**Hand-over note: ash vacuum cleaner**

I visited a stove and fireplace retailer. His customers clear cold ash from fireplaces, stoves and barbecues, and household cleaners clog or catch fire. He wants a mains ash vacuum cleaner with a removable motor head on a tank, 60,000 a year.

**Use**
- Ash up to 40 °C, indoors or on a dry terrace. Overlooked embers do occur: no grain of 1 mm or more may reach the filter.
- Net tank volume at least 17 l, with the filter deducted.
- The filter clogs during work. It must be cleaned with the tank shut, with a hand force of at most 25 N.
- The head comes off for emptying without tools, at most 50 N for any one movement.
- One person carries it with 10 kg of ash inside.
- It must not run without its filter.

**Performance**
- 220 to 240 V, 50 Hz, at most 1,600 W.
- In the tank, at least 15 kPa with the hose blocked and 24 l/s with it off. Users will block the hose for minutes.
- The same hose must also blow.

**Size**
- Shelf space: 400 x 400 mm in plan, 560 mm high, without hose and cord.
- At most 6 kg without hose.

**What it must fit**
- The retailer's hose. Its coupling has a 43.5 mm spigot that reaches 24 mm past two bayonet lugs, 46.6 mm across and 6.4 mm thick. The suction tube is 38 mm outside.
- CEE 7 sockets, with 3.5 m of reach. The cord is stored on the machine.

**Safety**
- Class II, to IEC 60335-1 and 60335-2-2. A 100 N pull on the cord must not reach the connections.

# The design

Heights are from the floor, radii from the tank's axis.

## What vacuum, ash and carrying demand

- **Blocked hose.** A 1,400 W motor with 20.5 kPa and 41 l/s at its own inlet leaves room for losses. At 20.5 kPa the lid, sealed at a radius of 153 mm, carries 20.5 kPa x π x 0.153² = 1.5 kN. I design the tank for 25 kPa.
- **Carrying.** 5 kg of machine and 10 kg of ash weigh 147 N. I take 170 N.
- **Embers.** They may lie on the tank's bottom, so the tank is steel. Polypropylene would melt there.

## A drum under a motor head

1. **Tank 300 mm across, motor on top.** The floor area inside is 7.0 dm². From the domed bottom (15 mm high on average) to the lid at 327 mm this gives 21.8 l; the filter takes 2.7 l, which leaves about 19 l. A 250 mm tank with the same filter and head would need its lid at 420 mm for 17 l, and would stand 594 mm high, over the 560 allowed.

2. **Shell and bottom of 0.5 mm DC01, painted.** A perfect plain shell buckles at about 2.6·E·(t/D)^2.5/(L/D) = 56 kPa, and holes and dents lower that. Two beads cut the longest free height to 151 mm, which about doubles the figure. The bottom is domed inward, so that vacuum stretches it.

3. **Inlet through the tank wall.** An inlet in the lid would have to pass between the filter frame (radius 113) and the wall (149.5). That leaves 36.5 mm, less than the hose's 43.5 mm spigot.

## Keeping ash and embers off the pleats

4. **A guard turns the stream down.** At 24 l/s air enters the 44 mm sleeve at 16 m/s, but rises in the tank at 0.34 m/s, so coarse ash drops. The sleeve also keeps ash off the port's gasket and seats the hose's lugs.

5. **Stainless gauze below the filter**, 0.63 mm openings, clamped between frame and cartridge and 6 mm below the pleats. Flakes of 1 mm could slip through the 1.06 mm diagonal of 0.75 mm openings; here the diagonal is 0.89 mm. The finer gauze clogs a little sooner. Slivers can still pass endwise; the cartridge must be tested with glowing ones.

6. **Filter held by two hand-operated handles.** The lid's collar sinks 1.5 mm into the cartridge's 5 mm foam seal. The cartridge's rim presses a sealed switch in series with the motor. An empty frame therefore can't start the motor, which it could if the frame pressed the switch.

## A lid that is latched by hand and pulled down by vacuum

7. **Toggle latches, two.** The 10 mm foam seal pushes back with 250 N at a quarter squeeze, 125 N a latch. A plain hook pushed down by hand would need all of that, against 50 N allowed. In the toggle the shut latch pin stands 3 mm nearer the tank than the link pin, so the pull holds the link against its seat. As drawn the seal is squeezed 4.5 mm; at 45% that is 450 N in proportion, 225 N a latch; the foam stiffens, so links and pins must be sized by its measured force. At the 28% that I expect play and give to leave, the seal pushes with 280 N; 12 kg of tank and ash hanging on the latches add at most 118 N, so carrying stays below that.

8. **A stop ring beside the seal.** Vacuum draws the lid down until the ring lands on the tank's curled rim: 1 mm as drawn, about 2.7 mm from a 28% squeeze. The hooks dip 3.2 mm behind their ledges, so they stay on.

## Cleaning the filter with the tank shut

9. **A burst of air backward through the pleats.** A shaker would have to move the cartridge on its seal. Instead the user stands the tube's end on a soft pad in a socket in the cover, the tank reaches full vacuum, and a button opens an 18 x 44 mm valve to the filter's clean side. If the vacuum falls from 17 to 9 kPa, as I estimate, 19 l x 8/101 = 1.5 l rush back. The fan's full vacuum holds the tube with 20.5 kPa x π x 0.019² = 23 N, and a tapered socket's grip would take that past 25 N. The tube therefore seals on a flat pad, a ring of 4 mm foam pressed into the socket, and has 0.4 mm of play all round. Through the ring's opening the vacuum also reaches beneath it, so the tube doesn't suck it out. Its weight can still take the pull past 25 N, so the instructions tell the user to switch off before lifting it out. Air then comes back through the fan, the 23 N vanish, and 1 kg of tube and hose takes 10 N.

10. **Spring and lever.** At 20.5 kPa the vacuum pulls the valve open with 16.5 N, taken at the middle of its seat; the spring holds 17.5 N. Fully open it gives 21.6 N. The lever makes that 15 N at the button's middle and 19 N at its lower edge.

11. **Back-pressure on the filter.** I allow 1.5 kPa on 0.036 m², 54 N. With 40 N from the seal that is about 50 N a handle. A clogged filter can briefly take nearly the whole vacuum, up to 20.5 kPa x 0.036 m² = 740 N, or 390 N a handle; handles, pins and lid tabs must be worked out for that before release.

## One motor that sucks and blows

12. **Hood and duct.** The hood clamps the motor between two rubber gaskets and leads the exhaust to a blowing port with the same bayonet as the inlet. A sprung flap shuts that port. The hose swings it aside, and it then covers the window to the rear grille. Bent louvres keep fingers from the motor.

13. **Materials near live parts.** Lid, hood and cover are flame-retardant PP. A partition, half on the lid and half on the cover, keeps exhaust and fingers from the wiring.

14. **Handle of PP-GF30.** 170 N at mid-span over 150 mm between its screws gives 6.4 Nm and about 32 MPa in the grip, against about 48 allowed for a single lift. Repeated lifts and jerks allow less and must be worked out. Its horns take the cord.

## Making 60,000 a year

- **Shell:** blanked with its holes, rolled, seam welded, beaded, curled. One thickness, and holes placed on the flat length.
- **Bottom:** drawn and seamed on; the tank is painted afterwards.
- **Housings, latches, valve, button, filter frame:** injection moulded. Even walls, draft, and slides for side openings and pin holes.
- **Motor gaskets, cord sleeve:** moulded in EPDM and TPE.
- **Seals and foams:** cut on steel-rule dies. The two big rings are straight strips with butted ends, which wastes little sheet.
- **Inlet plate:** stamped from galvanised strip.
- **Pins:** cold headed and knurled. **Springs:** coiled.
- **Bought:** motor, cartridge, gauze, both switches, cord with plug, washers and 23 thread-forming screws.

## Order of assembly

1. Seam and paint the tank; screw on port, gasket and guard.
2. Screw on the latch seats; pin on links and latches.
3. Fit valve, spring and safety switch to the lid.
4. Stack inlet plate, lower gasket, motor, upper gasket and terminal seal. Stand the flap with its spring in its bearing and screw on the hood with its sound foam.
5. Press the pad into the head cover's socket; fit blowing port, rocker, handle and its cover strip.
6. Lay in the button, clamp the cord, connect the wires; screw the head cover on from below.
7. Clip in the grille with its foam; fit lid seal and filter.
8. Latch the head on; test insulation and vacuum.

## Check against the brief

| Target | Verdict |
|---|---|
| 17 l net | Met, about 19 l |
| 400 x 400 x 560 mm | Met, about 351 x 346 x 501 |
| 6 kg | Met by estimate, 5.0 kg; weigh the first machines |
| 1,600 W, 220 to 240 V | Met, 1,400 W at 230 V, about 1,520 W at 240 V |
| 15 kPa, 24 l/s | To be tested; I estimate 17 kPa and 27 l/s, at 220 V only about 15.6 kPa |
| Blocked hose for minutes | Thermal cut-out in the motor; to be tested; the PP lid's strength and creep under 1.5 kN must be worked out |
| Ash at 40 °C, stray embers | Steel tank holds them; embers striking the PP guard to be tested |
| Dry terrace | Not met yet: H05VV-F is an indoor cord; a rubber one, such as H05RN-F, must replace it |
| Grains of 1 mm stopped | Met for round grains and for flakes 1 mm across, 0.63 mm openings; not met for slivers, which can pass endwise (see 5) |
| Cleaning at 25 N | Button met by calculation, 19 N at worst; lifting out the tube met by calculation with the fan off, about 10 N (see 9), but missed with it on, 33 N: the retailer must say whether switching off first will do, or the socket needs a vent; the cleaning effect to be tested |
| Head off and on, 50 N | To be tested; I estimate up to 41 N a latch; lifting the head takes at most about 33 N, 5.0 kg less 1.6 kg of steel tank |
| Carried with 10 kg of ash | Grip met for a single lift only (see 14); screws, cover, latches and seal to be tested |
| No running without filter | Met |
| Hose sucks and blows | Met for the 43.5 mm spigot in holes of at least 43.8 mm along its length and the 46.6 mm lugs in 47 mm bores, same bayonet on both ports; the lugs' width, drawn as 25 mm, must be checked on the hose |
| 3.5 m reach, CEE 7, cord stored | Met, 4 m with a CEE 7/17 plug |
| Class II, standards, 100 N on the cord | To be tested |

**Trade-offs and open points**
- Play and give in latches and head leave an estimated 28% squeeze on the lid seal, but only 22% at nose and rear. With a full tank hanging from the head about 1.2 mm may be left. Check this first.
- The valve spring exceeds the pull of the fan's full 20.5 kPa by only 1 N. At 240 V the fan pulls 6 to 9% harder and that margin is gone, so the spring must be stiffer before release and the valve tested there for leaks; the button gets heavier, with 6 N left at its lower edge.
- Cleaning does nothing while the hose is open.
- Ash reaches the guard's foot at about 14 l, so the last litres are not useful for ash.

**To do next**
1. Check the lid seal's squeeze with a full tank hanging from the head.
2. Run the ember test, with glowing slivers too. This holds up release. Ask the retailer how thin a sliver must be stopped; the gauze's opening follows from his answer, which isn't in yet.
3. Check that the socket's pad seals, and measure the pull on the tube. This holds up release too, as the socket is part of the head cover's mould.

design.py (build123d, millimetres) builds the pieces and their assembly, and ends with product, the parts list, where each made piece names the folder of its shop programs. Its other words: bodies: what moves as one, the first standing still; joins: how the copies of a body hold; joints: a tree, each at 0 in the pose drawn; after: joints that move first; holds_by: the pair that keeps a setting, or hand, or load; stops: copies that meet at the end of a range; followers: pushed along until they touch; springs: their two ends; cables: drawn only; order: each copy with the way it comes from, and how far; show: about six seconds of the product at work; set: formed after fitting; comes_out: pulls right out; slack: loose by nature, but captive; bends: pressed aside as the other moves; limbs: a latch, tab or flap that bends as part of its piece; carries: the load of its use; yearly: how many are made in a year; spec: the ratings, loads, sizes and flows of such a product. Part 1 of 2:

FILE: design.py
"""Ash vacuum cleaner, 20 l, 1,400 W: a motor head with a pleated filter, latched on a steel tank."""
import math
from functools import cache

from build123d import *


# Housings have their origin on the tank's axis, at floor level. A corner is (x, y) or (x, y, radius).
WALL, PLAY = 2.5, 0.3
DRAFT, SLIGHT, DEEP = 0.7, 0.55, 1  # of walls, of pins and ribs, and of deep cores
SCREW, SMALL_SCREW, PILOT, SMALL_PILOT = 4.2, 3.5, 3.35, 2.8
PIN, KNURL, KNURL_L, PIN_HEAD, TIGHT, LOOSE = 3, 3.2, 3, (4.6, 1.2), 3.1, 3.25  # a pin's knurl bites into a tight hole; it turns in a loose one

# Tank and suction port
TANK_R, TANK_TOP, SHEET, CURL = 150, 333, 0.5, 6.5
BEADS, BEAD_HALF, BEAD_TIP = (87.5, 182), 8.5, 6.5
PORT_Z, PORT_TOP, PORT_FACE, PORT_MOUTH = 252, 325, 169, 185.5
BORE_R, LIP_R, LIP, NOTCH = 23.5, 22, 4, 26
LUG, LUG_ROOM, RAMP, HOSE_HOLE = 25, 7, 0.8, 44.2  # hose coupling: a 43.5 spigot that reaches 24 past two lugs, 46.6 across and 6.4 thick
PORT_SCREWS = [(u, v) for u in (-35, 35) for v in (-24, 28)]
GUARD_SEAT, GASKET, GASKET_GAP, GASKET_R = 142.5, 3, 2, (23.5, 29)
GUARD_HOOD = (29, -32, 35, 3)  # half width, foot, depth, draft

# Latches: (distance from the tank's axis, height)
LATCH_PIN, LEDGE = (156.5, 286.5), 344.5
LINK_PIN, SEAT_SCREWS, SEAT_TOP, SEAT_HALF, LINK_WEB = (159.5, 308), (298, 318), 163.2, 29.5, 2.1
LATCH_R, LATCH_HALF, HOOK_R, POCKET_HALF, POCKET_TOP = 172, 37.5, 152, 39, 380
NIB_R, NIB_DIP = 158.9, 25  # the hook dips behind the ledge further than the vacuum draws the lid down
LATCH_BACK = [(LATCH_R, 260), (LATCH_R, 349.5, 4), (HOOK_R - 2, 346)]
LATCH_SIDES, GRIP_RIBS, LINK_SWING, LINK_HALF = (0, 180), (268.5, 273, 277.5), 80, 33.5

# Tank lid
LID_Z, SEAM, NOSE_SEAM = 327, 376, 358
LID_SIDE = [(159, LID_Z), (163.5, 355.5), (164, SEAM + 5)]
LID_NOSE = [(PORT_FACE, LID_Z), (172.8, 352.5), (173.3, SEAM + 3)]
SEAM_LINE = [(-200, NOSE_SEAM), (-138, NOSE_SEAM), (-125, SEAM), (200, SEAM)]
PARK_AT, PARK_HALF, PARK_TOP, PARK_FOOT = -128, 28, 398, 369
FLOOR, GROOVE, SPIGOT_R, SEAL, LAP_R, LAP = 330, 338.5, 148.5, (6, 10), 162.6, 3
STOP_R, STOP_Z, DRAW = (153.9, 155.3), 333.8, 1  # the vacuum draws the lid down until a ring beside its seal lands on the tank's rim
COLLAR_R, COLLAR_Z, TAB_Y, SILL, FLOOR_RIBS = 110, 305, 118, 311, 11
TOWERS = [(r, side * a, top) for r, a, top in ((122, 30, 446), (130, 76, 413), (131, 130, 422)) for side in (1, -1)]
LID_RIBS = (-128, -100, -76, -30, 0, 30, 53, 76, 140)
PARTITION, PARTITION_Z = [(170, -83), (110, -83), (48, -46), (-20, 60), (-10, 123.5), (110, 83), (170, 83)], 413

# Head cover
CREASE, SHOULDER, TRAY, RIM, HUMP, NOSE_TOP = 408, 437, 456.5, 468.5, 487, 495
DOME = [(165.5, NOSE_SEAM), (161, CREASE), (134, HUMP, 13), (0, HUMP)]
SIDE = [(200, SHOULDER), (103, SHOULDER, 12), (88, 478, 4), (66, HUMP + 10)]
RIM_SIDE = [(110, 445), (80.5, RIM, 4), (0, RIM)]
BEVEL = [(170, 418.5), (105, 459.5)]
FACET_AT, FACET_R, FACET_LEAN = 58, 138, 14
HUMP_X, NOSE_PROUD = -233, 8
NOSE_FLANK = [(28, -6.2, 1), (55, 5, 10), (60, 11, 11.7)]  # y, how far the profile has sunk, how far back it stands
RECESS = [(169.5, NOSE_SEAM), (165, CREASE), (138.5, 485, 3.5), (0, 485)]
SOCKET, SOCKET_R, SOCKET_FLOOR, SOCKET_PAD = (-47, -122), 19.4, 408, 4  # the end of a 38 mm tube stands in it with play, on a soft pad that shuts it
TRAY_RIB_Y, ROCKER_AT = 38.5, (-120, 0, 485)
BUTTON_HALF, BUTTON_Z = 29.5, (431, 472)
GRILLE_HALF, GRILLE_Z, CLIP_Y, CLIP_TOP, FOAM_X, FOAM = 72, (382, 450), 79, 408, 115, 8
CLIP_BARB, CLIP_TIP, SLAT_PITCH, FOAM_SIZE = 136.7, 148, (33.5, 7), (139, 63)
BLOW_AT, BLOW_Z, BLOW_R, BLOW_FLANGE = 108, 406.5, 26, 125.7
CORD_AT, CORD_D, SLEEVE_NECK = -51, 6.5, 11
PLUG_TAIL, PLUG_LEAN, PLUG_L = (248, 215), 9.5, 54

# Handle
HANDLE_X, HANDLE_TOP, HORN_TOP, HANDLE_SCREW_Y, STRIP = 10.5, 501, 485, 75, (27, 118)
HANDLE_BACK = [(139, 476), (138.9, 480, 4), (133, HORN_TOP, 8), (91, HORN_TOP, 4), (65, HANDLE_TOP, 8), (0, HANDLE_TOP)]
HANDLE_ARCH = [(67.6, 440), (65, 490, 6), (0, 490)]
HORN_UNDER = [(131, 476.5, 10), (124, 479.5, 10), (101, 479, 14), (90, 440)]
GRIP_ROUND = 4
TROUGH, HOOK_Y = 492.5, 57.5

# Motor, air duct and valves
MOTOR_Z, MOTOR_TOP, FAN_R, FAN_TOP, HOOD_R, HOOD_TOP, SQUEEZE = 333.7, 444, 65, 372, 72, 448, 0.6
DUCT_END, DUCT_HALF, DUCT_TOP, HOOD_SCREWS, LINING = 124, 33, 431, [(82, a) for a in (45, 135, 225, 315)], (10, 66, 280)
LOUVRE, LOUVRES, LOUVRE_PITCH = [(50, -0.7), (56, 5.3), (62, -0.7)], 5, 12
FLAP_OFF, FLAP_SPAN, FLAP_Z, FLAP_TAIL, FLAP_SWING = 5.5, (4.2, 53), (353, DUCT_TOP - 0.5), (14, 44), 90
FLAP_PIN, FLAP_SHAFT, FLAP_FOOT = (DUCT_END - FLAP_OFF, FLAP_OFF - DUCT_HALF), 4.3, 7
COIL_R, COIL_WIRE, COIL_TURNS, COIL_PITCH, COIL_LEG, COIL_Z = 2.8, 0.6, 8.5, 0.8, 16, 344
TERMINAL_R, TERMINAL, TERMINAL_NECK, TERMINAL_Z, TERMINAL_SEAL, MOTOR_TAB_Y = 46, (20, 30), (8, 20), 444.5, 5, 6
VALVE_X, VALVE_BORE, VALVE_LAP, VALVE_Z, VALVE_SEAT, VALVE_SEAL, VALVE_HOLE = -89, (18, 44), 3.5, 322.8, 325, 3, 7.2
STEM, STEM_TOP, GUIDE, GUIDE_Z = 8, 364, 13, (332, 342)
SPRING_D, SPRING_WIRE, SPRING_TURNS, SPRING_FREE = 11, 0.9, 10, 49  # 17.5 N, just over the pull of the fan's full vacuum on the valve
BUTTON_PIN, BUTTON_SWING, CRADLE_Y, ARM_Z, STOP_X = (-154.5, 356), 5.7, 36, 368.2, -126.2
CLAMP_R, CLAMP_Z, CLAMP_PITCH, CLAMP_T = 112, 346, 18, 4
INLET, MOTOR_END, SAFETY_BODY = 52, 30, (12, 20)
INLET_PLATE, INLET_SLOTS = (45, 0.6), (33, 4, 13, 1.5)  # radius and thickness; radius, width, length and web

# Filter
FILTER_TOP, FRAME_TOP, FRAME_Z, BASKET_R, PEG_R, PEG = 301.5, 299, 250, 104, 108.5, 4
FILTER_SEAL, FILTER_LIFT, GAUZE, GAUZE_OPENING, GAUZE_WIRE, PLEATS_Z = (5, 5), 1, 100, 0.63, 0.25, 259  # the openings' diagonal stays under 1 mm, which stops flakes
GRIP_PIN, GRIP_HALF, GRIP_SWING, SAFETY_R, SAFETY_AT = (119.3, 288), 9.5, 54, 98, -144
DETENT, CLICK_R, CLICK, CLICK_BUMP, CLICK_T = 0.8, 9.7, 0.7, 3, 1.2  # a filter handle's nib, and the bump of its spring finger

ADD, CUT, KEEP = Mode.ADD, Mode.SUBTRACT, Mode.INTERSECT


def tan(angle):
    return math.tan(math.radians(angle))


def polar(r, angle, z=0):
    """A place r out from the tank's axis; its x points outward."""
    return Rot(0, 0, angle) * Pos(r, 0, z)


def radial(angle, z=0):
    """A place on the tank's axis; its z points outward and its y up."""
    return Rot(0, 0, angle) * Plane.YZ.location * Pos(0, z)


def rect(w, h, r=0, x=0, y=0):
    return [(x + u * w / 2, y + v * h / 2, r) for u, v in ((-1, -1), (1, -1), (1, 1), (-1, 1))]


def arch(half, foot, top, r):
    """An outline with two square corners at its foot and two round ones at its top."""
    return [(-half, foot), (half, foot), (half, top, r), (-half, top, r)]


def mirrored(points):
    return points + [(-x, *rest) for x, *rest in reversed(points)] if points[-1][0] else mirrored(points[:-1])


def inset(points, t):
    """The same run of corners, t further to its left."""
    run = [Vector(p[:2]) for p in points]
    ways = [(b - a).normalized() for a, b in zip(run, run[1:])]
    moved = []
    for p, at, a, b in zip(points, run, ways[:1] + ways, ways + ways[-1:]):
        at += Vector(-a.Y - b.Y, a.X + b.X) * (t / (1 + a.dot(b)))
        moved.append((at.X, at.Y, *(r and max(r - t * math.copysign(1, a.cross(b).Z), 0.1) for r in p[2:])))
    return moved


def band(points, t):
    return points + inset(points, t)[::-1]


def filled(points, t=0, foot=300):
    """A profile, t further in, closed along the axis and down to a foot."""
    line = inset(points, t)
    return [(0, foot), (line[0][0], foot), *line] + [(0, line[-1][1])] * (points[-1][0] != 0)


def outline(points):
    with BuildSketch() as sketch:
        with BuildLine():
            FilletPolyline([p[:2] for p in points], radius=[p[2] if len(p) > 2 else 0 for p in points], close=True)
        make_face()
    return sketch.sketch


# Features: each works on the part that is being built.
def spin(points, mode=ADD, at=Pos()):
    add(at * Solid.revolve(Plane.XZ * outline(points).face(), 360, Axis.Z), mode=mode)


def pad(shape, length, draft=0, mode=ADD, at=Pos()):
    """Extrudes corners or a sketch, narrowing by the draft; a negative length runs backward."""
    face = (outline(shape) if isinstance(shape, list) else shape).face()
    if not draft:
        solid = Solid.extrude(face, (0, 0, abs(length)))
    elif isinstance(shape, list):
        area = sum(a[0] * b[1] - a[1] * b[0] for a, b in zip(shape, shape[1:] + shape[:1]))
        end = inset(shape[-1:] + shape + shape[:1], math.copysign(length, area) * tan(draft))[1:-1]
        solid = Solid.make_loft([face.outer_wire(), Pos(0, 0, abs(length)) * outline(end).wire()], ruled=True)
    else:
        solid = Solid.extrude_taper(face, (0, 0, abs(length)), draft)
    add(at * (solid if length > 0 else solid.mirror(Plane.XY)), mode=mode)


def through(shape, half, mode=ADD, at=Pos()):
    """Extrudes an outline equally to both sides."""
    pad(shape, 2 * half, 0, mode, at * Pos(0, 0, -half))


def post(d, length, draft=0, mode=ADD, at=Pos()):
    """A round boss or hole, d across where it starts."""
    spin([(0, 0), (d / 2, 0), (d / 2 - abs(length) * tan(draft), length), (0, length)], mode, at)


def ring(inner, outer, z, length, draft=0, mode=ADD, at=Pos()):
    lean = abs(length) * tan(draft)
    spin([(inner, z), (outer, z), (outer - lean, z + length), (inner + lean, z + length)], mode, at)


def bayonet(depth):
    """The room for the hose's coupling, from the back of two lips: its lugs pass the notches and turn a quarter, up a ramp and over a detent, to a stop."""
    with BuildPart() as room:
        post(2 * BORE_R, 40, -DRAFT)
        pad(rect(NOTCH, 60), 40, -DRAFT, KEEP)
        post(2 * LIP_R, 40, -DRAFT)
        post(2 * BORE_R, -depth, -DRAFT)
        with BuildPart(mode=CUT):
            with PolarLocations(0, 2):
                through([(19, 0), (-14, -RAMP), (-14, 0)], 6, ADD, REAR * Pos(0, 0, 20))
                pad(rect(10, 3, 0, 19, -LUG / 2 - 1.7), 0.5 - LUG_ROOM, DRAFT)
                post(2.4, 0.5 - LUG_ROOM, DRAFT, ADD, polar(BORE_R + 0.8, 36))
            post(2 * LIP_R, -LUG_ROOM, -DRAFT, CUT)
    return room.part


PORT, BLOW, FRONT, REAR = radial(180, PORT_Z), radial(BLOW_AT, BLOW_Z), radial(-90), radial(0)
ACROSS = Rot(0, 0, 180) * Plane.YZ.location  # its x runs out toward the near latch, its y up
TANK_HOLES = [(180, PORT_Z, 2 * BORE_R + 1), *((180 + math.degrees(math.asin(u / TANK_R)), PORT_Z + v, 4.5) for u, v in PORT_SCREWS), *((a - 90, z, 4) for a in LATCH_SIDES for z in SEAT_SCREWS)]
PORT_BOSSES, TOWER_TOPS = [PORT * Pos(u, v) for u, v in PORT_SCREWS], [polar(*tower) for tower in TOWERS]
SIDES, DUCT, FLIP = [Rot(0, 0, a) for a in LATCH_SIDES], Rot(0, 0, BLOW_AT), Rot(180, 0, 0)
COIL, TERMINAL_AT = DUCT * Pos(*FLAP_PIN, COIL_Z) * Rot(0, 0, 192.7), polar(TERMINAL_R, 180 - BLOW_AT)
POCKETS = [*((a - 90, POCKET_HALF, POCKET_TOP, 149.5) for a in LATCH_SIDES), (PARK_AT, PARK_HALF, PARK_TOP, 155.5)]  # angle, half width, top, back wall
INNER_R, TAB_WINDOW, TERMINAL_HOLE = TANK_R - SHEET, rect(2 * GRIP_HALF + 1, 10, 0, 0, SILL + 5), rect(*(size - 0.6 for size in TERMINAL_NECK), 1)
# The bottom is domed inward, so that the vacuum stretches it
BOTTOM_PAN = [(0, 21), (74, 21, 880), (INNER_R, 9, 2.5), (INNER_R, SHEET, 1.45)]


def make_tank_shell():
    hook = [(INNER_R + 3, 3.5), (INNER_R + 3, SHEET, 1.45), (INNER_R, SHEET, 1.45)]
    beads = [p for z in BEADS for p in ((INNER_R, z - BEAD_HALF, 5), (INNER_R + BEAD_TIP, z, 7), (INNER_R, z + BEAD_HALF, 5))]
    curl = [(INNER_R, TANK_TOP, 3.2), (INNER_R + CURL, TANK_TOP, 3.2), (INNER_R + CURL, TANK_TOP - CURL, 3.2), (INNER_R + 2, TANK_TOP - CURL)]
    with BuildPart() as shell:
        spin(band(hook + beads + curl, -SHEET))
        for angle, z, d in TANK_HOLES:
            post(d, 12, 0, CUT, radial(angle, z) * Pos(0, 0, TANK_R - 8))
    return shell.part


def make_tank_bottom():
    with BuildPart() as bottom:
        spin(band(BOTTOM_PAN + [(INNER_R + 3, SHEET, 1.45), (INNER_R + 3, 5, 1.2), (TANK_R + 0.1, 5)], -SHEET))
    return bottom.part


def port_body(t):
    with BuildPart() as body:
        rows = ((130, 53.5), (154, 53), (172, 37.5))
        loft([PORT * Pos(0, 0, x) * outline(arch(half - t * 1.1, PORT_TOP - PORT_Z - t - (x - 130) * tan(DRAFT), t * 1.1 - half, half - t * 1.1 - 0.05)) for x, half in rows], ruled=True)
        post(2 * (PORT_FACE - t), PORT_TOP + 1, 0, KEEP)
        spin(filled([(43.5, 162), (30.5, PORT_MOUTH, 1.5), (0, PORT_MOUTH)], t, 158), ADD, PORT)
    return body.part


def make_suction_port():
    with BuildPart() as room:
        add(port_body(WALL))
        post(2 * BORE_R + 7, -50, DRAFT, CUT, PORT * Pos(0, 0, PORT_MOUTH))
        with Locations(*PORT_BOSSES):
            post(7.4, 40, -DRAFT, CUT, Pos(0, 0, 140))
    with BuildPart() as port:
        add(port_body(0))
        fillet(port.faces().filter_by(GeomType.CONE).sort_by(Axis.X)[0].edges().filter_by(GeomType.BSPLINE), 1.5)
        add(room.part, mode=CUT)
        post(2 * TANK_R, TANK_TOP, 0, CUT)
        with BuildPart(mode=CUT):  # the tube ends on the gasket
            post(2 * (TANK_R + GASKET_GAP), TANK_TOP)
            post(2 * BORE_R + 10, PORT_MOUTH, 0, KEEP, PORT)
        add(PORT * Pos(0, 0, PORT_MOUTH - LIP) * bayonet(50), mode=CUT)
        with Locations(*PORT_BOSSES):
            post(SMALL_PILOT, 21.5, SLIGHT, CUT, Pos(0, 0, 140))
    return port.part


def make_port_gasket():  # flame-retardant
    inner, outer = GASKET_R
    with BuildPart() as gasket:
        ring(TANK_R, TANK_R + GASKET, PORT_Z - 40, 80)
        for r, mode in ((outer, KEEP), (inner, CUT)):  # its edges stand square to the tank's wall
            ends = [PORT * Pos(0, 0, x) * Wire([Edge.make_ellipse(r * x / (TANK_R - 6), r)]) for x in (TANK_R - 5, TANK_R + 5)]
            add(Solid.make_loft(ends, ruled=True), mode=mode)
    return gasket.part


def guard_hollow():
    half, foot, depth, draft = GUARD_HOOD
    with BuildPart() as hollow:
        pad(mirrored([(half - WALL + 0.5, foot - 30), (half - WALL - 0.4, half - WALL, half - 3 - WALL)]), WALL - depth, draft, ADD, PORT * Pos(0, 0, TANK_R) * Rot(DRAFT, 0, 0))
        post(2 * (INNER_R - WALL) + 0.4, 100, SLIGHT, KEEP, Pos(0, 0, PORT_Z + foot - 30))
    return hollow.part


def make_dust_guard():
    """Turns the ash down, away from the filter. Its sleeve lines the port, keeps the ash off the gasket and seats the hose's lugs"""
    (half, foot, depth, draft), seat = GUARD_HOOD, PORT_MOUTH - LIP - LUG_ROOM
    with BuildPart() as guard:
        ring(INNER_R - WALL, INNER_R, PORT_Z - 40, 90)
        pad(rect(86, 68, 6, 0, 2), TANK_R, 0, KEEP, PORT)
        pad(arch(half, foot, half, half - 3), -depth, draft, ADD, PORT * Pos(0, 0, TANK_R))
        with Locations(*(at * Pos(0, 0, GUARD_SEAT) for at in PORT_BOSSES)):
            post(8, 4)
            post(8, -4, 0, CUT)
            post(SMALL_SCREW + 0.5, 8, 0, CUT)
        ring(INNER_R, TANK_R + 10, PORT_Z - 40, 90, 0, CUT)
        post(2 * BORE_R - 0.1, GUARD_SEAT - seat, -SLIGHT, ADD, PORT * Pos(0, 0, seat))
        post(HOSE_HOLE + 0.1, GUARD_SEAT - seat, SLIGHT, CUT, PORT * Pos(0, 0, seat))
        add(guard_hollow(), mode=CUT)
    return guard.part


def make_latch_seat():
    """A frame of ribs leads the pull of the pin from the lugs to the two screws"""
    y, z = LINK_PIN
    with BuildPart() as seat:
        post(2 * (TANK_R + WALL), 40, 0, ADD, Pos(0, 0, z - 20))
        pad(rect(2 * LINK_HALF, 32, 3, 0, z), TANK_R + 5, 0, KEEP, FRONT)
        with Locations(FRONT * Pos(0, z, TANK_R - 4)), GridLocations(2 * SEAT_HALF - 3.2, 1, 2, 1):
            pad(rect(3.2, 24, 0.8), SEAT_TOP + 3.8 - TANK_R, DRAFT)
        with Locations(*(FRONT * Pos(0, at, TANK_R) for at in SEAT_SCREWS)):
            post(7.6, SEAT_TOP - TANK_R, DRAFT)
            pad(rect(2 * SEAT_HALF - 3.2, 2.4), y + 6 - TANK_R, DRAFT, ADD, Pos(0, 0, -4))
            post(SMALL_PILOT, 13, SLIGHT, CUT, Pos(0, 0, -1))
        post(2 * TANK_R, TANK_TOP, 0, CUT)
        post(LOOSE, 80, 0, CUT, ACROSS * Pos(y, z, -40))
    return seat.part


def link_side():
    (y, z), low, back = LINK_PIN, LATCH_PIN[1] - 4.5, SEAT_TOP + LINK_WEB
    tail = z + (y - math.sqrt((TANK_R + WALL) ** 2 - (SEAT_HALF + 0.65) ** 2)) / math.sin(math.radians(LINK_SWING))
    return [(152, low + 0.2), (back - 4, low), (back, low + 4), (back, z + 6), (y + 2.5, tail + 2.5 / tan(LINK_SWING)), (y, tail), (152, z - 8)]


def make_latch_link():
    """Its web rests on the seat when shut, just past centre; the tails of its arms land flat on the seat when open"""
    web = FRONT * Pos(0, 0, SEAT_TOP)
    with BuildPart() as link:
        pad(rect(2 * LINK_HALF, 60, 0, 0, LINK_PIN[1]), -15, DRAFT, ADD, web * Pos(0, 0, LINK_WEB))
        through(link_side(), 40, KEEP, ACROSS)
        pad(rect(2 * SEAT_HALF + 1, 70, 0, 0, LINK_PIN[1]), -12, -DRAFT, CUT, web)
        pad(rect(2 * SEAT_HALF + 1, 40, 0, 0, SEAT_SCREWS[0] + 20), 5, 0, CUT, web)
        for at, d in ((LATCH_PIN, LOOSE), (LINK_PIN, TIGHT)):
            post(d, 80, 0, CUT, ACROSS * Pos(*at, -40))
    return link.part

def make_latch():
    inner = LATCH_R - 3
    with BuildPart() as latch:
        spin([*LATCH_BACK, (HOOK_R - 2, LEDGE - (NIB_R - HOOK_R + 2) * tan(NIB_DIP)), (NIB_R, LEDGE), (inner, LEDGE, 1), (inner, 260)])
        pad(arch(LATCH_HALF, 360, 266, 14), LATCH_R + 1, 0, KEEP, FRONT)
        with BuildPart(mode=CUT):  # the hook narrows toward its tip
            post(2 * HOOK_R, 30, 0, ADD, Pos(0, 0, 330))
            for s in (1, -1):
                pad([(s * 28, -143), (s * (LATCH_HALF + 0.4), -inner + 3.5), (s * 45, -inner + 3.5), (s * 45, -143)], 30, 0, ADD, Pos(0, 0, 330))
        for x in (1.7 - LATCH_HALF, LATCH_HALF - 1.7):
            with BuildPart():  # cheeks for the pin; their tops slope like the hook
                pad(rect(3.3, 50, 0, x, 290), -20, DRAFT, ADD, FRONT * Pos(0, 0, inner - 2))
                through([(168, 279.5), (168, 305), (150.5, 296, 2), (150.5, 281.5, 2)], 40, KEEP, ACROSS)
        with BuildPart():  # side walls
            with GridLocations(2 * LATCH_HALF - 2.3, 1, 2, 1):
                pad(rect(2.2, 70, 0, 0, 315), -20, DRAFT, ADD, FRONT * Pos(0, 0, inner - 2))
            through([(168, 290), (168, LEDGE - 2), (165, LEDGE - 2), (158, 290)], 40, KEEP, ACROSS)
        with BuildPart(mode=CUT):  # sunk panel
            pad(mirrored([(27.8, 280.7, 12), (33.8, 341.3, 3)]), -8, 35, ADD, FRONT * Pos(0, 0, LATCH_R + 1))
            post(2 * LATCH_R - 2, 360, 0, CUT)
        with BuildPart():  # grip ribs
            ribs = [(LATCH_R + out, z + up) for z in GRIP_RIBS for out, up in ((0.1, -1.1), (0.9, -0.6), (0.9, 0.6), (0.1, 1.1))]
            spin([(LATCH_R - 1, GRIP_RIBS[0] - 1.7), *ribs, (LATCH_R - 1, GRIP_RIBS[-1] + 1.7)])
            pad(rect(28, 20, 0, 0, 273), LATCH_R + 2, 0, KEEP, FRONT)
        post(TIGHT, 80, 0, CUT, ACROSS * Pos(*LATCH_PIN, -40))
    return latch.part


def nose(profile, t):
    """The bulge at the front: a profile turned about the tank's axis, its flanks bevelled back into the side."""
    with BuildPart() as bulge:
        sections = []
        for y, sunk, back in [(-y, *rest) for y, *rest in NOSE_FLANK[::-1]] + NOSE_FLANK:
            line = inset(profile, sunk + 1.1 * t)
            side = [(45, 300), (line[0][0], 300), *(p for p in line if p[0] > 45), (45, line[-1][1])]
            sections.append(Rot(0, 0, 180) * Plane.XZ.location * Pos(-back, 0, y - math.copysign(t / 4, y)) * outline(side))
        loft(sections, ruled=True)
        spin(filled(profile, t, 310), KEEP)
    return bulge.part


@cache
def lid_body(t):
    with BuildPart() as body:
        spin(filled(LID_SIDE, t, 310))
        add(nose(LID_NOSE, t))
        post(400, 100, 0, KEEP, Pos(0, 0, GROOVE + WALL if t else LID_Z))
    return body.part


def pocket(half, r):
    """The plan of a pocket in the lid's side, from its back wall outward."""
    with BuildSketch() as plan:
        Rectangle(200, 2 * half, align=(Align.MIN, Align.CENTER))
        Circle(r, mode=CUT)
    return plan.sketch


def lap(play):
    """The lid's wall rises inside the cover's, which centres the cover and closes the seam"""
    with BuildPart() as step:
        post(2 * (LAP_R + play), 1 + LAP + play, 4, ADD, Pos(0, 0, SEAM - 1))
        pad(rect(300, 400, 0, 151 + SEAM_LINE[2][0] - play), 400, 0, KEEP)
    return step.part


def lid_openings():
    """Where the lid's wall is left out: over each latch's ledge, at the parking slot and for the cord."""
    top = SEAM + LAP + 1
    with BuildPart() as openings:
        for a in LATCH_SIDES:
            pad(pocket(POCKET_HALF + 0.5, 155), LEDGE - top, DRAFT, ADD, polar(0, a - 90, top))
        pad(mirrored([(14, PARK_FOOT, 3), (PARK_HALF - 0.5, SEAM - 1), (PARK_HALF - 0.4, top)]), 40, 0, ADD, radial(PARK_AT) * Pos(0, 0, 156))
        pad(mirrored([(SLEEVE_NECK / 2, SEAM - SLEEVE_NECK / 2, SLEEVE_NECK / 2 - 0.05), (SLEEVE_NECK / 2 + 0.1, top)]), 40, 0, ADD, radial(CORD_AT) * Pos(0, 0, 156))
    return openings.part


def partition(z, length):
    """Lid and cover each carry half of a wall that leads the exhaust to the grille and keeps it, and fingers, from the wiring"""
    pad(band(PARTITION, 1.4), length, -SLIGHT, ADD, Pos(0, 0, z))


def inner_walls():
    """The lid's half of the partition, and the walls that close the latch pockets and the parking slot up to the cover."""
    with BuildPart() as walls:
        partition(PARTITION_Z, FLOOR - PARTITION_Z)
        add(DUCT * hood_body(WALL + 0.1, -SLIGHT), mode=CUT)
        for angle, half, _, r in POCKETS:
            pad(pocket(half + 3.4, r - 3.2), 95, SLIGHT, ADD, polar(0, angle, GROOVE + 1.5))
            pad(pocket(half + 1, r - 1), -97, SLIGHT, CUT, polar(0, angle, GROOVE + 98))
        spin([(0, FLOOR), (159, FLOOR), (162, 356), (162, SEAM + LAP), (160.8, SEAM + LAP), (158.2, CREASE), (151.5, 427), (140, 434.2), (0, 434.2)], KEEP)
        post(2 * (SOCKET_R + WALL + 0.6), 35, -DRAFT, CUT, Pos(*SOCKET, SOCKET_FLOOR - 3.5))
        post(2 * BLOW_R + 1, 50, 0, CUT, BLOW * Pos(0, 0, BLOW_FLANGE))
        pad(mirrored([(BLOW_R + 6.3, -10.5), (BLOW_R + 7, 30)]), 50, 0, CUT, BLOW * Pos(0, 0, BLOW_FLANGE))
    return walls.part


def valve_plan(wider):
    w, length = (size + 2 * wider for size in VALVE_BORE)
    return rect(w, length, w / 2 - 0.1)


def make_tank_lid():
    top, under, valve, saddle = Pos(0, 0, FLOOR), Pos(0, 0, LID_Z), Pos(VALVE_X, 0, LID_Z), polar(CLAMP_R, CORD_AT, FLOOR)
    hood_bosses, flap_boss, bearing = [DUCT * polar(*at) for at in HOOD_SCREWS], DUCT * Pos(FLAP_PIN), COIL_Z - COIL_WIRE / 2
    clamp_bosses = [saddle * Pos(0, s * CLAMP_PITCH / 2) for s in (1, -1)]
    with BuildPart() as room:
        add(lid_body(WALL))
        post(2 * (SPIGOT_R - WALL), 12, -DRAFT, ADD, top)
        with Locations(*(polar(0, angle, FLOOR - 1) for angle in LID_RIBS)):
            pad(rect(56, 2.2, 0, 120), 22, DRAFT, CUT)  # ribs against the vacuum
    with BuildPart() as lid:
        add(lid_body(0))
        with Locations(*(side * Pos(s * (POCKET_HALF + 1.3), -158, SEAM) for side in SIDES for s in (1, -1))):
            pad(rect(4.8, 5.4, 1.2), LID_Z - SEAM, DRAFT)  # beads beside the latches
        with BuildPart(mode=CUT):
            through(SEAM_LINE + [(200, 400), (-200, 400)], 200, ADD, FRONT)
            add(lap(0), mode=CUT)
        add(room.part, mode=CUT)
        add(inner_walls())
        add(lid_openings(), mode=CUT)
        with BuildPart(mode=CUT):  # groove for the seal
            post(2 * LID_SIDE[0][0] - 4, GROOVE - LID_Z, DRAFT, ADD, under)
            pad(mirrored([(54, -140), (53, -149), (43, -161.3), (22, -165.5)]), GROOVE - LID_Z, DRAFT, ADD, Rot(0, 0, -90) * under)
            post(2 * SPIGOT_R, 12, -DRAFT, CUT, under)
            ring(*STOP_R, GROOVE, STOP_Z - GROOVE, DRAFT, CUT)
        with BuildPart():  # under the floor: filter collar, hub, ribs with stops for the filter, catch tabs, valve seat and guides, blind bosses
            ring(COLLAR_R - 2.7, COLLAR_R, LID_Z, COLLAR_Z - LID_Z, DRAFT)
            ring(INLET / 2, INLET / 2 + 3, LID_Z, COLLAR_Z + 3 - LID_Z, DRAFT)
            with PolarLocations(0, FLOOR_RIBS, -160, 320, endpoint=True):
                pad(rect(COLLAR_R - INLET / 2 - 2, 2.3, 0, (COLLAR_R + INLET / 2) / 2), COLLAR_Z + 3 - LID_Z, DRAFT, ADD, under)
                pad(rect(9, 1.7, 0, COLLAR_R - 9.5), FILTER_TOP + FILTER_LIFT - COLLAR_Z - 3, DRAFT, ADD, Pos(0, 0, COLLAR_Z + 3))
            with Locations(*SIDES):
                pad(rect(30, 2.8, 0, 0, -TAB_Y - 1.25), SILL - 8 - LID_Z, DRAFT, ADD, under)
                pad(TAB_WINDOW, 8, 0, CUT, FRONT * Pos(0, 0, TAB_Y - 1))
            pad(valve_plan(1.5), VALVE_SEAT - LID_Z, 0, ADD, valve)
            with GridLocations(1, 20, 1, 2):
                pad(rect(2, 6, 0, VALVE_BORE[0] / 2 + VALVE_LAP + 1.4), -15, DRAFT, ADD, valve)
            with Locations(*hood_bosses):
                post(8.6, -14, DRAFT, ADD, under)
            post(8.6, FLOOR - FLAP_FOOT - 2.2 - LID_Z, DRAFT, ADD, flap_boss * under)
        pad(valve_plan(0), -8, -DRAFT, CUT, Pos(VALVE_X, 0, FLOOR))
        with BuildPart():  # on the floor: button cradle, motor ring, valve guide, flap's bearing, cord saddle and screw towers
            for y in (-CRADLE_Y, CRADLE_Y):
                pad(rect(61, 2.8, 0, -130.5, y), BUTTON_PIN[1] + 2.4 - FLOOR, DRAFT, ADD, top)
            pad(rect(2.4, 2 * CRADLE_Y, 0, VALVE_X - 22), 20, DRAFT, ADD, top)
            through(mirrored([(2.4, -2.3, 2.2), (2.5, 5)]), 50, CUT, FRONT * Pos(BUTTON_PIN))
            ring(SPIGOT_R - 1, 200, LID_Z, GROOVE + 1 - LID_Z, 0, CUT)
            ring(HOOD_R - 2.7, HOOD_R - 0.5, FLOOR, 6, DRAFT)
            pad(rect(VALVE_BORE[0] + 5, 2), 11, DRAFT, ADD, valve)
            post(GUIDE, GUIDE_Z[1] - GUIDE_Z[0], DRAFT, ADD, Pos(VALVE_X, 0, GUIDE_Z[0]))
            pad(rect(2.4, CLAMP_PITCH), CLAMP_Z - FLOOR - 2.7, DRAFT, ADD, saddle)
            post(8.6, bearing - FLOOR, DRAFT, ADD, flap_boss * top)
            post(4, COIL_Z + 2 - FLOOR, DRAFT, ADD, COIL * Pos(COIL_R + 2.14, 2 - COIL_LEG, FLOOR - COIL_Z))  # for the leg of the flap's spring
            pad(rect(2.7, 8, 0, 3.4, FLAP_TAIL[1] - 4), FLAP_Z[0] - 1 - FLOOR, DRAFT, ADD, flap_boss * top)  # holds the sprung flap until the hood is on
            with Locations(*clamp_bosses):
                post(7.6, CLAMP_Z + 2.7 - FLOOR, DRAFT)
                pad(rect(22, 2), 12, DRAFT)
            for r, angle, z in TOWERS:
                post(15, FLOOR - z, -DEEP, ADD, polar(r, angle, z))
        with BuildPart(mode=CUT):  # holes
            post(INLET, 5, 0, ADD, under)
            post(STEM + 0.2, GUIDE_Z[1] - LID_Z, SLIGHT, ADD, valve)
            post(FLAP_SHAFT + 2 * PLAY, FLOOR - FLAP_FOOT - bearing, SLIGHT, ADD, flap_boss * Pos(0, 0, bearing))
            pad(rect(SAFETY_BODY[0] + 0.2, SAFETY_BODY[1] + 0.2), -3, 0, ADD, polar(SAFETY_R, SAFETY_AT, FLOOR))
            with Locations(*hood_bosses):
                post(PILOT, -15, SLIGHT, ADD, top)
            with Locations(*clamp_bosses):
                post(SMALL_PILOT, -17, SLIGHT, ADD, Pos(0, 0, CLAMP_Z + 2.7 - FLOOR))
            for r, angle, z in TOWERS:
                spin([(0, LID_Z), (5.2 + (z - 3 - LID_Z) * tan(DEEP), LID_Z), (5.2, z - 3), (SCREW / 2 + 0.2, z - 3), (SCREW / 2 + 0.2, z), (0, z)], ADD, polar(r, angle))
    return lid.part


def make_lid_seal():  # a strip of closed-cell foam, joined to a ring; 250 N at three quarters of its height; tall enough to take up the play and give of latches and head
    with BuildPart() as seal:
        ring(SPIGOT_R - 0.25, SPIGOT_R - 0.25 + SEAL[0], GROOVE, -SEAL[1])
    return seal.part


def recess(t):
    """What is sunk into the nose, round the rocker and the button."""
    with BuildPart() as sunk:
        pad(mirrored([(32.5 + t, 385.5 - t, 17 + t), (34.5 + t, 510)]), 200, 0, ADD, radial(180))
        pad(rect(200, 74 + 2 * t, 22 + t, t - 199.5), -140, DRAFT, KEEP, Pos(0, 0, 510))
        pad(rect(200, 75 + 2.8 * t, 25 + 1.4 * t, 1.4 * t - 195.5), -7, 45, ADD, Pos(0, 0, NOSE_TOP + 0.5))
        spin(filled(RECESS, t), CUT)
    return sunk.part


@cache
def cover_body(t):
    """The head cover as a solid, t inside its skin."""
    with BuildPart() as facets:
        reach = FACET_R + (SHOULDER - CREASE) * tan(FACET_LEAN) - t
        x, y = reach / math.cos(math.radians(FACET_AT)), reach / math.sin(math.radians(FACET_AT))
        pad([(x, 0), (0, y), (-x, 0), (0, -y)], 100, FACET_LEAN, ADD, Pos(0, 0, CREASE))
        pad(rect(600, 2 * SIDE[1][0] + 20), 600, 0, KEEP)
        spin(filled(BEVEL, t, 290))
    with BuildSketch() as plan:
        Circle(120.5 + 1.2 * t + 1.4)
        Rectangle(400, 2 * (64.5 + 1.2 * t + 1.4), mode=KEEP)
        fillet(plan.vertices().filter_by(lambda v: abs(v.Y) > 1), 21 + t)
    with BuildPart() as tray:  # all that is taken off behind the hump
        spin([(400, 520), *inset([(173, 520), (206, TRAY, 14), (400, TRAY)], -t)], ADD, Pos(HUMP_X, 0))
        with BuildPart(mode=CUT):
            through(mirrored(filled(RIM_SIDE, t, 420)[1:]), 200, ADD, REAR)
            pad(plan.sketch, -19, 35, CUT, Pos(0, 0, RIM + 2))
    with BuildPart() as bulge:
        add(nose(inset(DOME, -NOSE_PROUD), t))
        spin(filled([(190, 480), (155.5, 500)], t, 290), KEEP, Pos(HUMP_X, 0))
        with BuildPart(mode=CUT):  # rounds its rear corners
            pad(rect(60, 140, 0, -60), 22, 0, ADD, Pos(0, 0, 478 - t))
            pad(rect(300, 174, 63, -175), 22, 67, CUT, Pos(0, 0, 477 - 1.1 * t))
    with BuildPart() as body:
        spin(filled(DOME, t))
        through(mirrored(filled(SIDE, t, 290)[1:-1]), 200, KEEP, REAR)
        add(facets.part, mode=KEEP)
        add(tray.part, mode=CUT)
        add(bulge.part)
        add(recess(t), mode=CUT)
        post(2 * (SOCKET_R + t), 50, -DRAFT, CUT, Pos(*SOCKET, SOCKET_FLOOR - t))
        pad(rect(100, 2 * (22 + t), 21.9 + t, 181 - t), BLOW_Z - 445, DRAFT, CUT, polar(0, BLOW_AT, 445))
    return body.part


def cover_notches():
    """Openings in the cover's edge: over the latches, at the parking slot and for the cord."""
    with BuildPart() as notches:
        for angle, half, z, _ in POCKETS:
            pad(mirrored([(half + 0.6, SEAM - 5), (half + 0.5 - (z - SEAM) * tan(1), z, 2)]), 70, 0, ADD, radial(angle) * Pos(0, 0, 150))
        post(SLEEVE_NECK, 70, 0, ADD, radial(CORD_AT, SEAM) * Pos(0, 0, 150))
    return notches.part


def cover_windows():
    """Openings that side cores make: button, outlet grille and the lower part of the blowing port's hole."""
    low, high = GRILLE_Z
    with BuildPart() as button:
        pad(rect(2 * BUTTON_HALF, BUTTON_Z[1] - BUTTON_Z[0], 0, 0, sum(BUTTON_Z) / 2), 100, 0, ADD, radial(180) * Pos(0, 0, 134))
    with BuildPart() as grille:
        pad(mirrored([(CLIP_Y, low), (CLIP_Y, CLIP_TOP), (GRILLE_HALF, CLIP_TOP), (GRILLE_HALF, high, 6)]), 100, -DRAFT, ADD, REAR * Pos(0, 0, 120))
    with BuildPart() as port:
        post(2 * BLOW_R + 1, 100, -SLIGHT, ADD, radial(90, BLOW_Z) * Pos(49, 0, 135) * Rot(0, 0, 90))
        post(600, 30, 0, CUT, Pos(0, 0, BLOW_Z + 8))
    return button.part, grille.part, port.part


def make_head_cover():
    with BuildPart() as inside:  # partition, bosses, and ribs for button, outlet filter and blowing port
        partition(PARTITION_Z + 0.2, 60)
        add(DUCT * hood_body(WALL + PLAY), mode=CUT)
        with Locations(*TOWER_TOPS):
            ring(PILOT / 2, SCREW, 0, 35, -SLIGHT)
        with GridLocations(1, 2 * CRADLE_Y, 1, 2):
            pad(rect(30, 1.6), 100, -SLIGHT, ADD, Pos(BUTTON_PIN[0] - 11, 0, BUTTON_PIN[1] + 2.6))
        with GridLocations(1, 13, 1, 7):
            pad(rect(6, 1.6), 70, -SLIGHT, ADD, Pos(FOAM_X - 3.7, 0, GRILLE_Z[0] + 14))
        with GridLocations(1, 2 * BUTTON_HALF - 5, 1, 2):  # the button's stops, right behind the finger
            pad(rect(16, 2, 0, STOP_X + 8), 19, -SLIGHT, ADD, Pos(0, 0, BUTTON_Z[1] - 7))
        for y in (-BLOW_R - 5, BLOW_R + 5):
            pad(rect(40, 1.6, 0, BLOW_FLANGE + 23.1, y), 42, -DRAFT, ADD, polar(0, BLOW_AT, BLOW_Z - 10))
    with BuildPart() as room:
        add([cover_body(WALL), lap(PLAY / 2)])
        add(inside.part, mode=CUT)
    with BuildPart() as cover:
        add(cover_body(0))
        with BuildPart():  # raised edges round the notches, and the ribs of the tray
            for angle, half, z, _ in POCKETS:
                pad(mirrored([(half + 3.8, SEAM), (half + 3.8 - (z - SEAM) * tan(1.5), z + 2.8, 4)]), 30, 0, ADD, radial(angle) * Pos(0, 0, 150))
            spin(filled(DOME, -1.3), KEEP)
            with GridLocations(1, 2 * TRAY_RIB_Y, 1, 2):
                pad(rect(150, 4.2, 0, 37), 5.5, 6, ADD, Pos(0, 0, TRAY - 1))
        add(room.part, mode=CUT)
        through(SEAM_LINE + [(200, 280), (-200, 280)], 200, CUT, FRONT)
        with BuildPart(mode=CUT):
            add([cover_notches(), *cover_windows()])
            post(2 * BLOW_R + 0.4, 50, 0, ADD, BLOW * Pos(0, 0, BLOW_FLANGE))
            pad(rect(40, 56), 1, 0, ADD, Pos(HANDLE_X - 0.5, 0, TRAY - 0.4))  # field for the rating label
            pad(rect(23.2, 48.2, 11.5), -5, 0, ADD, Pos(ROCKER_AT))
            with GridLocations(1, 2 * HANDLE_SCREW_Y, 1, 2):
                post(SCREW + 0.4, -4, 0, ADD, Pos(HANDLE_X, 0, RIM))
    return cover.part


def make_socket_pad():  # flame-retardant closed-cell foam; the tube's end seals on it without being gripped
    with BuildPart() as disc:
        ring(13, SOCKET_R + 0.25, 0, SOCKET_PAD)  # pressed in; open in the middle, so that the tube doesn't suck it out
    return disc.part


def handle_hollow():
    """A foot and its horn are cored from below, round a boss and a rib"""
    with BuildPart() as hollow:
        pad(rect(31, 68, 3, 0, 102.3), 50, DEEP, ADD, Pos(0, 0, 450))
        pad(rect(28, 6, 1, 0, HOOK_Y + 5.2), 20, DRAFT, ADD, Pos(0, 0, 480))
        through(mirrored(filled(HANDLE_BACK, WALL + 0.3, 440)[1:]), 25, KEEP, REAR)
        post(8.4, 40, -DRAFT, CUT, Pos(0, HANDLE_SCREW_Y, 460))
        pad(rect(1.4, 72, 0, 0, HANDLE_SCREW_Y + 27), 48, -SLIGHT, CUT, Pos(0, 0, 450))
        post(PILOT, 23, SLIGHT, ADD, Pos(0, HANDLE_SCREW_Y, RIM - 1))
        pad(rect(11, 5, 0, 0, HOOK_Y + 0.2), -5, 0, ADD, Pos(0, 0, TROUGH))  # window for a hook of the cover
    return hollow.part

def make_handle():
    slope = math.degrees(math.atan2(HANDLE_TOP - HORN_TOP, HANDLE_BACK[3][0] - HANDLE_BACK[4][0]))
    with BuildPart() as handle:
        through(mirrored([*HANDLE_ARCH[-2::-1], *HORN_UNDER[::-1], *HANDLE_BACK]), 25, ADD, REAR)
        through(mirrored([(18.9, 430), (17, HANDLE_TOP + 2)]), 150, KEEP, FRONT)  # one even draft on its sides
        rims = handle.edges().filter_by(lambda e: abs(e.center().X) > 10)
        fillet(rims.filter_by(lambda e: abs(e.center().Y) < HANDLE_ARCH[0][0] and e.center().Z < TROUGH), GRIP_ROUND)
        fillet(handle.edges().filter_by(lambda e: abs(e.center().X) > 10 and e.center().Z > HANDLE_TOP - 0.1), 1.2)
        through(mirrored(filled(RIM_SIDE, 0, 420)[1:]), 50, CUT, REAR)
        pad(rect(STRIP[0] + 0.4, STRIP[1] + 0.4, 4.2), -2, 0, CUT, Pos(0, 0, HANDLE_TOP))
        pad(rect(STRIP[0] - 1, 2 * HOOK_Y + 0.4, 3), TROUGH - HANDLE_TOP, 1, CUT, Pos(0, 0, HANDLE_TOP))
        with PolarLocations(0, 2):
            add(handle_hollow(), mode=CUT)
            pad(rect(29, 23, 4), -0.8, 20, CUT, Pos(0, 78.5, HORN_TOP + 7.75) * Rot(-slope, 0, 0))  # sunk panels
    return handle.part


def make_handle_cover():
    hook = [(0, 7), (-1.3, 7), (-1.1, -2.3), (0, -2.3), (0.6, -0.5), (0.6, 0), (0, 0)]
    with BuildPart() as strip:
        pad(rect(*STRIP, 4), 2.4, 0, ADD, Pos(0, 0, HANDLE_TOP - 2))
        fillet(strip.faces().sort_by(Axis.Z)[-1].edges(), 0.8)
        with BuildPart():
            with PolarLocations(0, 2):
                through(hook, 6, ADD, REAR * Pos(HOOK_Y, TROUGH))
            pad(rect(10.2, 200), -12, 1, KEEP, Pos(0, 0, HANDLE_TOP))
    return strip.part


def make_rocker_switch():
    with BuildPart() as switch:
        pad(rect(26, 51, 12.95), 2, 20)
        pad(rect(23, 48, 11.45), -8)
        pad(rect(13, 30), -20)
        for y in (-10, 10):
            pad(rect(4.8, 0.8, 0, 0, y), -28)
        for x in (-11.5, 11.5):  # snap barbs
            through([(x * 0.95, -WALL), (x * 1.06, -WALL), (x, -7), (x * 0.95, -7)], 6, ADD, FRONT)
        pad(rect(21, 45.5, 10.45), 9, 0, CUT, Pos(0, 0, -6))
    return switch.part


def make_rocker():
    with BuildPart() as rocker:
        pad(rect(20.6, 43, 10.25), 20, 0, ADD, Pos(0, 0, -8))
        through([(22, -1), (22, 2.5), (-22, 8.5), (-22, 0), (0, -5.9)], 12, KEEP, REAR)
        spin([(18, 12), (19, 4, 3), (32, 2), (32, 12)], CUT, Pos(0, 10))  # a scoop in front of its raised end
    return rocker.part


def button_skin(depth, z):
    """A point of the recess's floor, or so many walls behind it."""
    return RECESS[1][0] - 1.06 * WALL * depth - (z - CREASE) * (RECESS[1][0] - RECESS[2][0]) / (RECESS[2][1] - CREASE), z


BUTTON_FRONT = [(160, BUTTON_PIN[1] - 4), button_skin(1, 415), button_skin(1, BUTTON_Z[0] + 1), button_skin(0, BUTTON_Z[0] + 9), button_skin(0, BUTTON_Z[1] - PLAY)]


def make_cleaning_button():
    """A bell crank: the panel in the nose stands on two pivots, and its arm presses the valve."""
    (low, high), (x, z) = BUTTON_Z, BUTTON_PIN
    rear = [button_skin(1, high - PLAY), button_skin(1, low + 11), button_skin(1.9, low + 2), button_skin(1.9, 414.5), (157.5, z - 4)]
    with BuildPart() as button:
        spin(BUTTON_FRONT + rear)
        pad(mirrored([(CRADLE_Y - 1.4, z - 5), (CRADLE_Y - 1.4, z + 2.6), (BUTTON_HALF - 0.2, z + 25), (BUTTON_HALF - 0.2, high + 1)]), -40, DRAFT, KEEP, radial(180) * Pos(0, 0, 162))
        for s in (1, -1):  # pivots and arm
            post(4.4, 6 * s, 0, ADD, FRONT * Pos(x, z, (CRADLE_Y - 2.5) * s))
        with BuildPart():
            pad(rect(3, 140, 0, 0, 420), 78, SLIGHT, ADD, REAR * Pos(0, 0, -160))
            through([(-159, z), (-145, ARM_Z), (VALVE_X + 5, ARM_Z), (VALVE_X + 5, ARM_Z + 8, 2), (-138, 392, 20), (-143, 462), (-145.5, 462), (-152, low + 11), (-153, low), (-159, 414)], 5, KEEP, FRONT)
    return button.part


def make_cleaning_valve():
    stem = STEM_TOP - VALVE_Z
    with BuildPart() as valve:
        pad(valve_plan(VALVE_LAP), -WALL)
        post(STEM, stem, SLIGHT)
        post(SMALL_PILOT, -15, SLIGHT, CUT, Pos(0, 0, stem))
        post(4, stem - 15, DRAFT, CUT, Pos(0, 0, -WALL))
    return valve.part


def make_valve_seal():  # firm closed-cell foam, stretched over the stem
    with BuildPart() as seal:
        pad(valve_plan(VALVE_LAP), VALVE_SEAL)
        post(VALVE_HOLE, VALVE_SEAL, 0, CUT)
    return seal.part


def make_valve_spring():
    with BuildPart() as spring:
        ring(SPRING_D / 2 - SPRING_WIRE, SPRING_D / 2, 0, STEM_TOP - GUIDE_Z[1])
    return spring.part


def make_washer():  # DIN 9021 M4
    with BuildPart() as washer:
        ring(2.15, 6, 0, 1)
    return washer.part


def hood_body(t, draft=DEEP):
    with BuildPart() as body:
        post(2 * (HOOD_R + t), HOOD_TOP + t - FLOOR, draft, ADD, Pos(0, 0, FLOOR))
        pad(rect(DUCT_END + t, 2 * (DUCT_HALF + t), 1 + t, (DUCT_END + t) / 2), DUCT_TOP + t - FLOOR, draft, ADD, Pos(0, 0, FLOOR))
    return body.part


def flap_plan(less):
    """The flap's outline from its shaft, so much smaller all round."""
    return rect(FLAP_SPAN[1] - FLAP_SPAN[0] - 2 * less, FLAP_Z[1] - FLAP_Z[0] - 2 * less, 0, sum(FLAP_SPAN) / 2, sum(FLAP_Z) / 2)


def hood_outlet():
    """The window toward the grille, which the open flap laps all round."""
    with BuildPart() as outlet:
        pad([(FLAP_PIN[0] - y, z, 2) for y, z, _ in flap_plan(3)], 80, -DRAFT, ADD, FRONT * Pos(0, 0, DUCT_HALF - 3))
    return outlet.part


def make_motor_hood():
    """Clamps the motor and leads its exhaust along a duct (+x) to the flap"""
    with BuildPart() as hood:
        add(hood_body(WALL))
        for r, angle in HOOD_SCREWS:
            pad(rect(20, 15, 5, r - 3), 3, 0, ADD, polar(0, angle, FLOOR))
            post(SCREW + 0.4, 3, 0, CUT, polar(r, angle, FLOOR))
        add([hood_body(0), hood_outlet()], mode=CUT)
        with BuildPart():  # ribs carry the motor's thrust, and two fins take the ends of the lining
            with PolarLocations(0, 5, 180 - LINING[2] / 2, LINING[2], endpoint=True):
                pad(rect(60, 2, 0, 44), -10, DRAFT, ADD, Pos(0, 0, HOOD_TOP))
            for s in (1, -1):
                pad(rect(12, 2.4), FAN_TOP + 14 - HOOD_TOP, SLIGHT, ADD, polar(HOOD_R - 4, 180 + s * LINING[2] / 2, HOOD_TOP))
            with GridLocations(1, LOUVRE_PITCH, 1, LOUVRES):  # bent louvres keep fingers and rods that enter the blowing port from the motor
                pad(band(LOUVRE, 2), HOOD_TOP - FAN_TOP - 3, -SLIGHT, ADD, Pos(0, 0, FAN_TOP + 3))
            pad([(-3.7, -5), (5, -5), (5, 3.7), (-3.7, 3.7, 3.6)], -4, DRAFT, ADD, Pos(*FLAP_PIN, DUCT_TOP))
            add(hood_body(WALL / 2), mode=KEEP)
        pad(rect(MOTOR_END + 12.2, MOTOR_END + 12.2, 12), -10, DRAFT, ADD, Pos(0, 0, HOOD_TOP))
        pad(rect(MOTOR_END + 8, MOTOR_END + 8, 10), -10, -DRAFT, CUT, Pos(0, 0, HOOD_TOP))
        post(HOSE_HOLE, 10, 0, CUT, radial(0, BLOW_Z) * Pos(0, 0, DUCT_END - 3))
        spin([(0, -4), (3.2, -4), (FLAP_SHAFT / 2 + 0.15, -1), (FLAP_SHAFT / 2 + 0.1, 3), (0, 3)], CUT, Pos(*FLAP_PIN, DUCT_TOP))  # a funnel finds the flap's shaft
        pad(rect(TERMINAL_NECK[0] + 4, TERMINAL_NECK[1] + 4, 2), WALL, 0, CUT, TERMINAL_AT * Pos(0, 0, HOOD_TOP))
    return hood.part


def duct_wall(x):
    """The line of a wall of the duct that stands at x on the lid's floor."""
    return [(x, FLOOR), (x - (HOOD_TOP - FLOOR) * tan(DEEP), HOOD_TOP)]


def flap_hollow():
    with BuildPart() as hollow:
        pad(flap_plan(1.9), 14, DRAFT, ADD, REAR * Pos(0, 0, -7))
        through(duct_wall(FLAP_OFF - 2) + [(-7, HOOD_TOP), (-7, FLOOR)], 60, KEEP, FRONT)
    return hollow.part


def make_blowing_flap():
    """Its face shuts the blowing port. The hose swings it aside, and the exhaust lays the rim on its back round the window to the grille"""
    (low, high), r, tip = FLAP_Z, FLAP_SHAFT / 2, DUCT_TOP + WALL
    with BuildPart() as flap:
        for length in (FLAP_OFF, -FLAP_OFF):
            pad(flap_plan(0), length, DRAFT, ADD, REAR)
        through(mirrored(duct_wall(FLAP_OFF)), 60, KEEP, FRONT)  # both sides lean like the walls that they lie on
        add(flap_hollow(), mode=CUT)
        pad(rect(FLAP_TAIL[1] - FLAP_TAIL[0], 6, 0, sum(FLAP_TAIL) / 2, low - 2), 2, 0, ADD, REAR)
        through([(0, low + 1), (FLAP_SPAN[0] + 1, low + 1), (FLAP_SPAN[0] + 1, high - 5), (0, high - 5)], 1.1, ADD, REAR)
        spin([(0, FLOOR - FLAP_FOOT), (r, FLOOR - FLAP_FOOT), (r, tip - 2), (0.6, tip), (0, tip)])
    return flap.part


def make_flap_spring():
    """A torsion spring on the flap's shaft"""
    with BuildLine() as path:
        coil = Helix(COIL_PITCH, COIL_PITCH * COIL_TURNS, COIL_R)
        TangentArc(coil @ 0, coil @ 0 + (0, -COIL_LEG), tangent=-(coil % 0))
        TangentArc(coil @ 1, coil @ 1 + (0, -COIL_LEG), tangent=coil % 1)
    with BuildPart() as spring:
        for edge in path.edges():
            with BuildSketch(Plane(edge @ 0, z_dir=edge % 0)):
                Circle(COIL_WIRE / 2)
            sweep(path=edge, is_frenet=True)
    return spring.part


BLOW_LIPS = DUCT_END + WALL - (BLOW_Z - FLOOR) * tan(DEEP) + LUG_ROOM


def make_blowing_port():
    """Its flange lies on the end of the duct, which seats the hose's lugs."""
    axis = radial(0, BLOW_Z)
    with BuildPart() as port:
        post(2 * BLOW_R, 45, SLIGHT, ADD, axis * Pos(0, 0, BLOW_FLANGE))
        spin(filled(DOME, -1), KEEP)
        pad(rect(2 * BLOW_R + 14, 2 * BLOW_R + 2, 3), -5, DRAFT, ADD, axis * Pos(0, 0, BLOW_FLANGE + WALL))
        through(duct_wall(DUCT_END + WALL + 0.1) + [(100, HOOD_TOP), (100, FLOOR)], 60, CUT, FRONT)
        add(axis * Pos(0, 0, BLOW_LIPS) * bayonet(10), mode=CUT)
        post(2 * BORE_R + 0.2, 40, -DRAFT, CUT, axis * Pos(0, 0, BLOW_LIPS + LIP))
    return port.part


def clip_height(mode):
    """The clips of the grille grow taller toward their tips."""
    through([(FOAM_X - 1, GRILLE_Z[0] + 1.6), (175, GRILLE_Z[0] + 0.8), (175, CLIP_TOP - 0.2), (FOAM_X - 1, CLIP_TOP - 1)], 100, mode, FRONT)
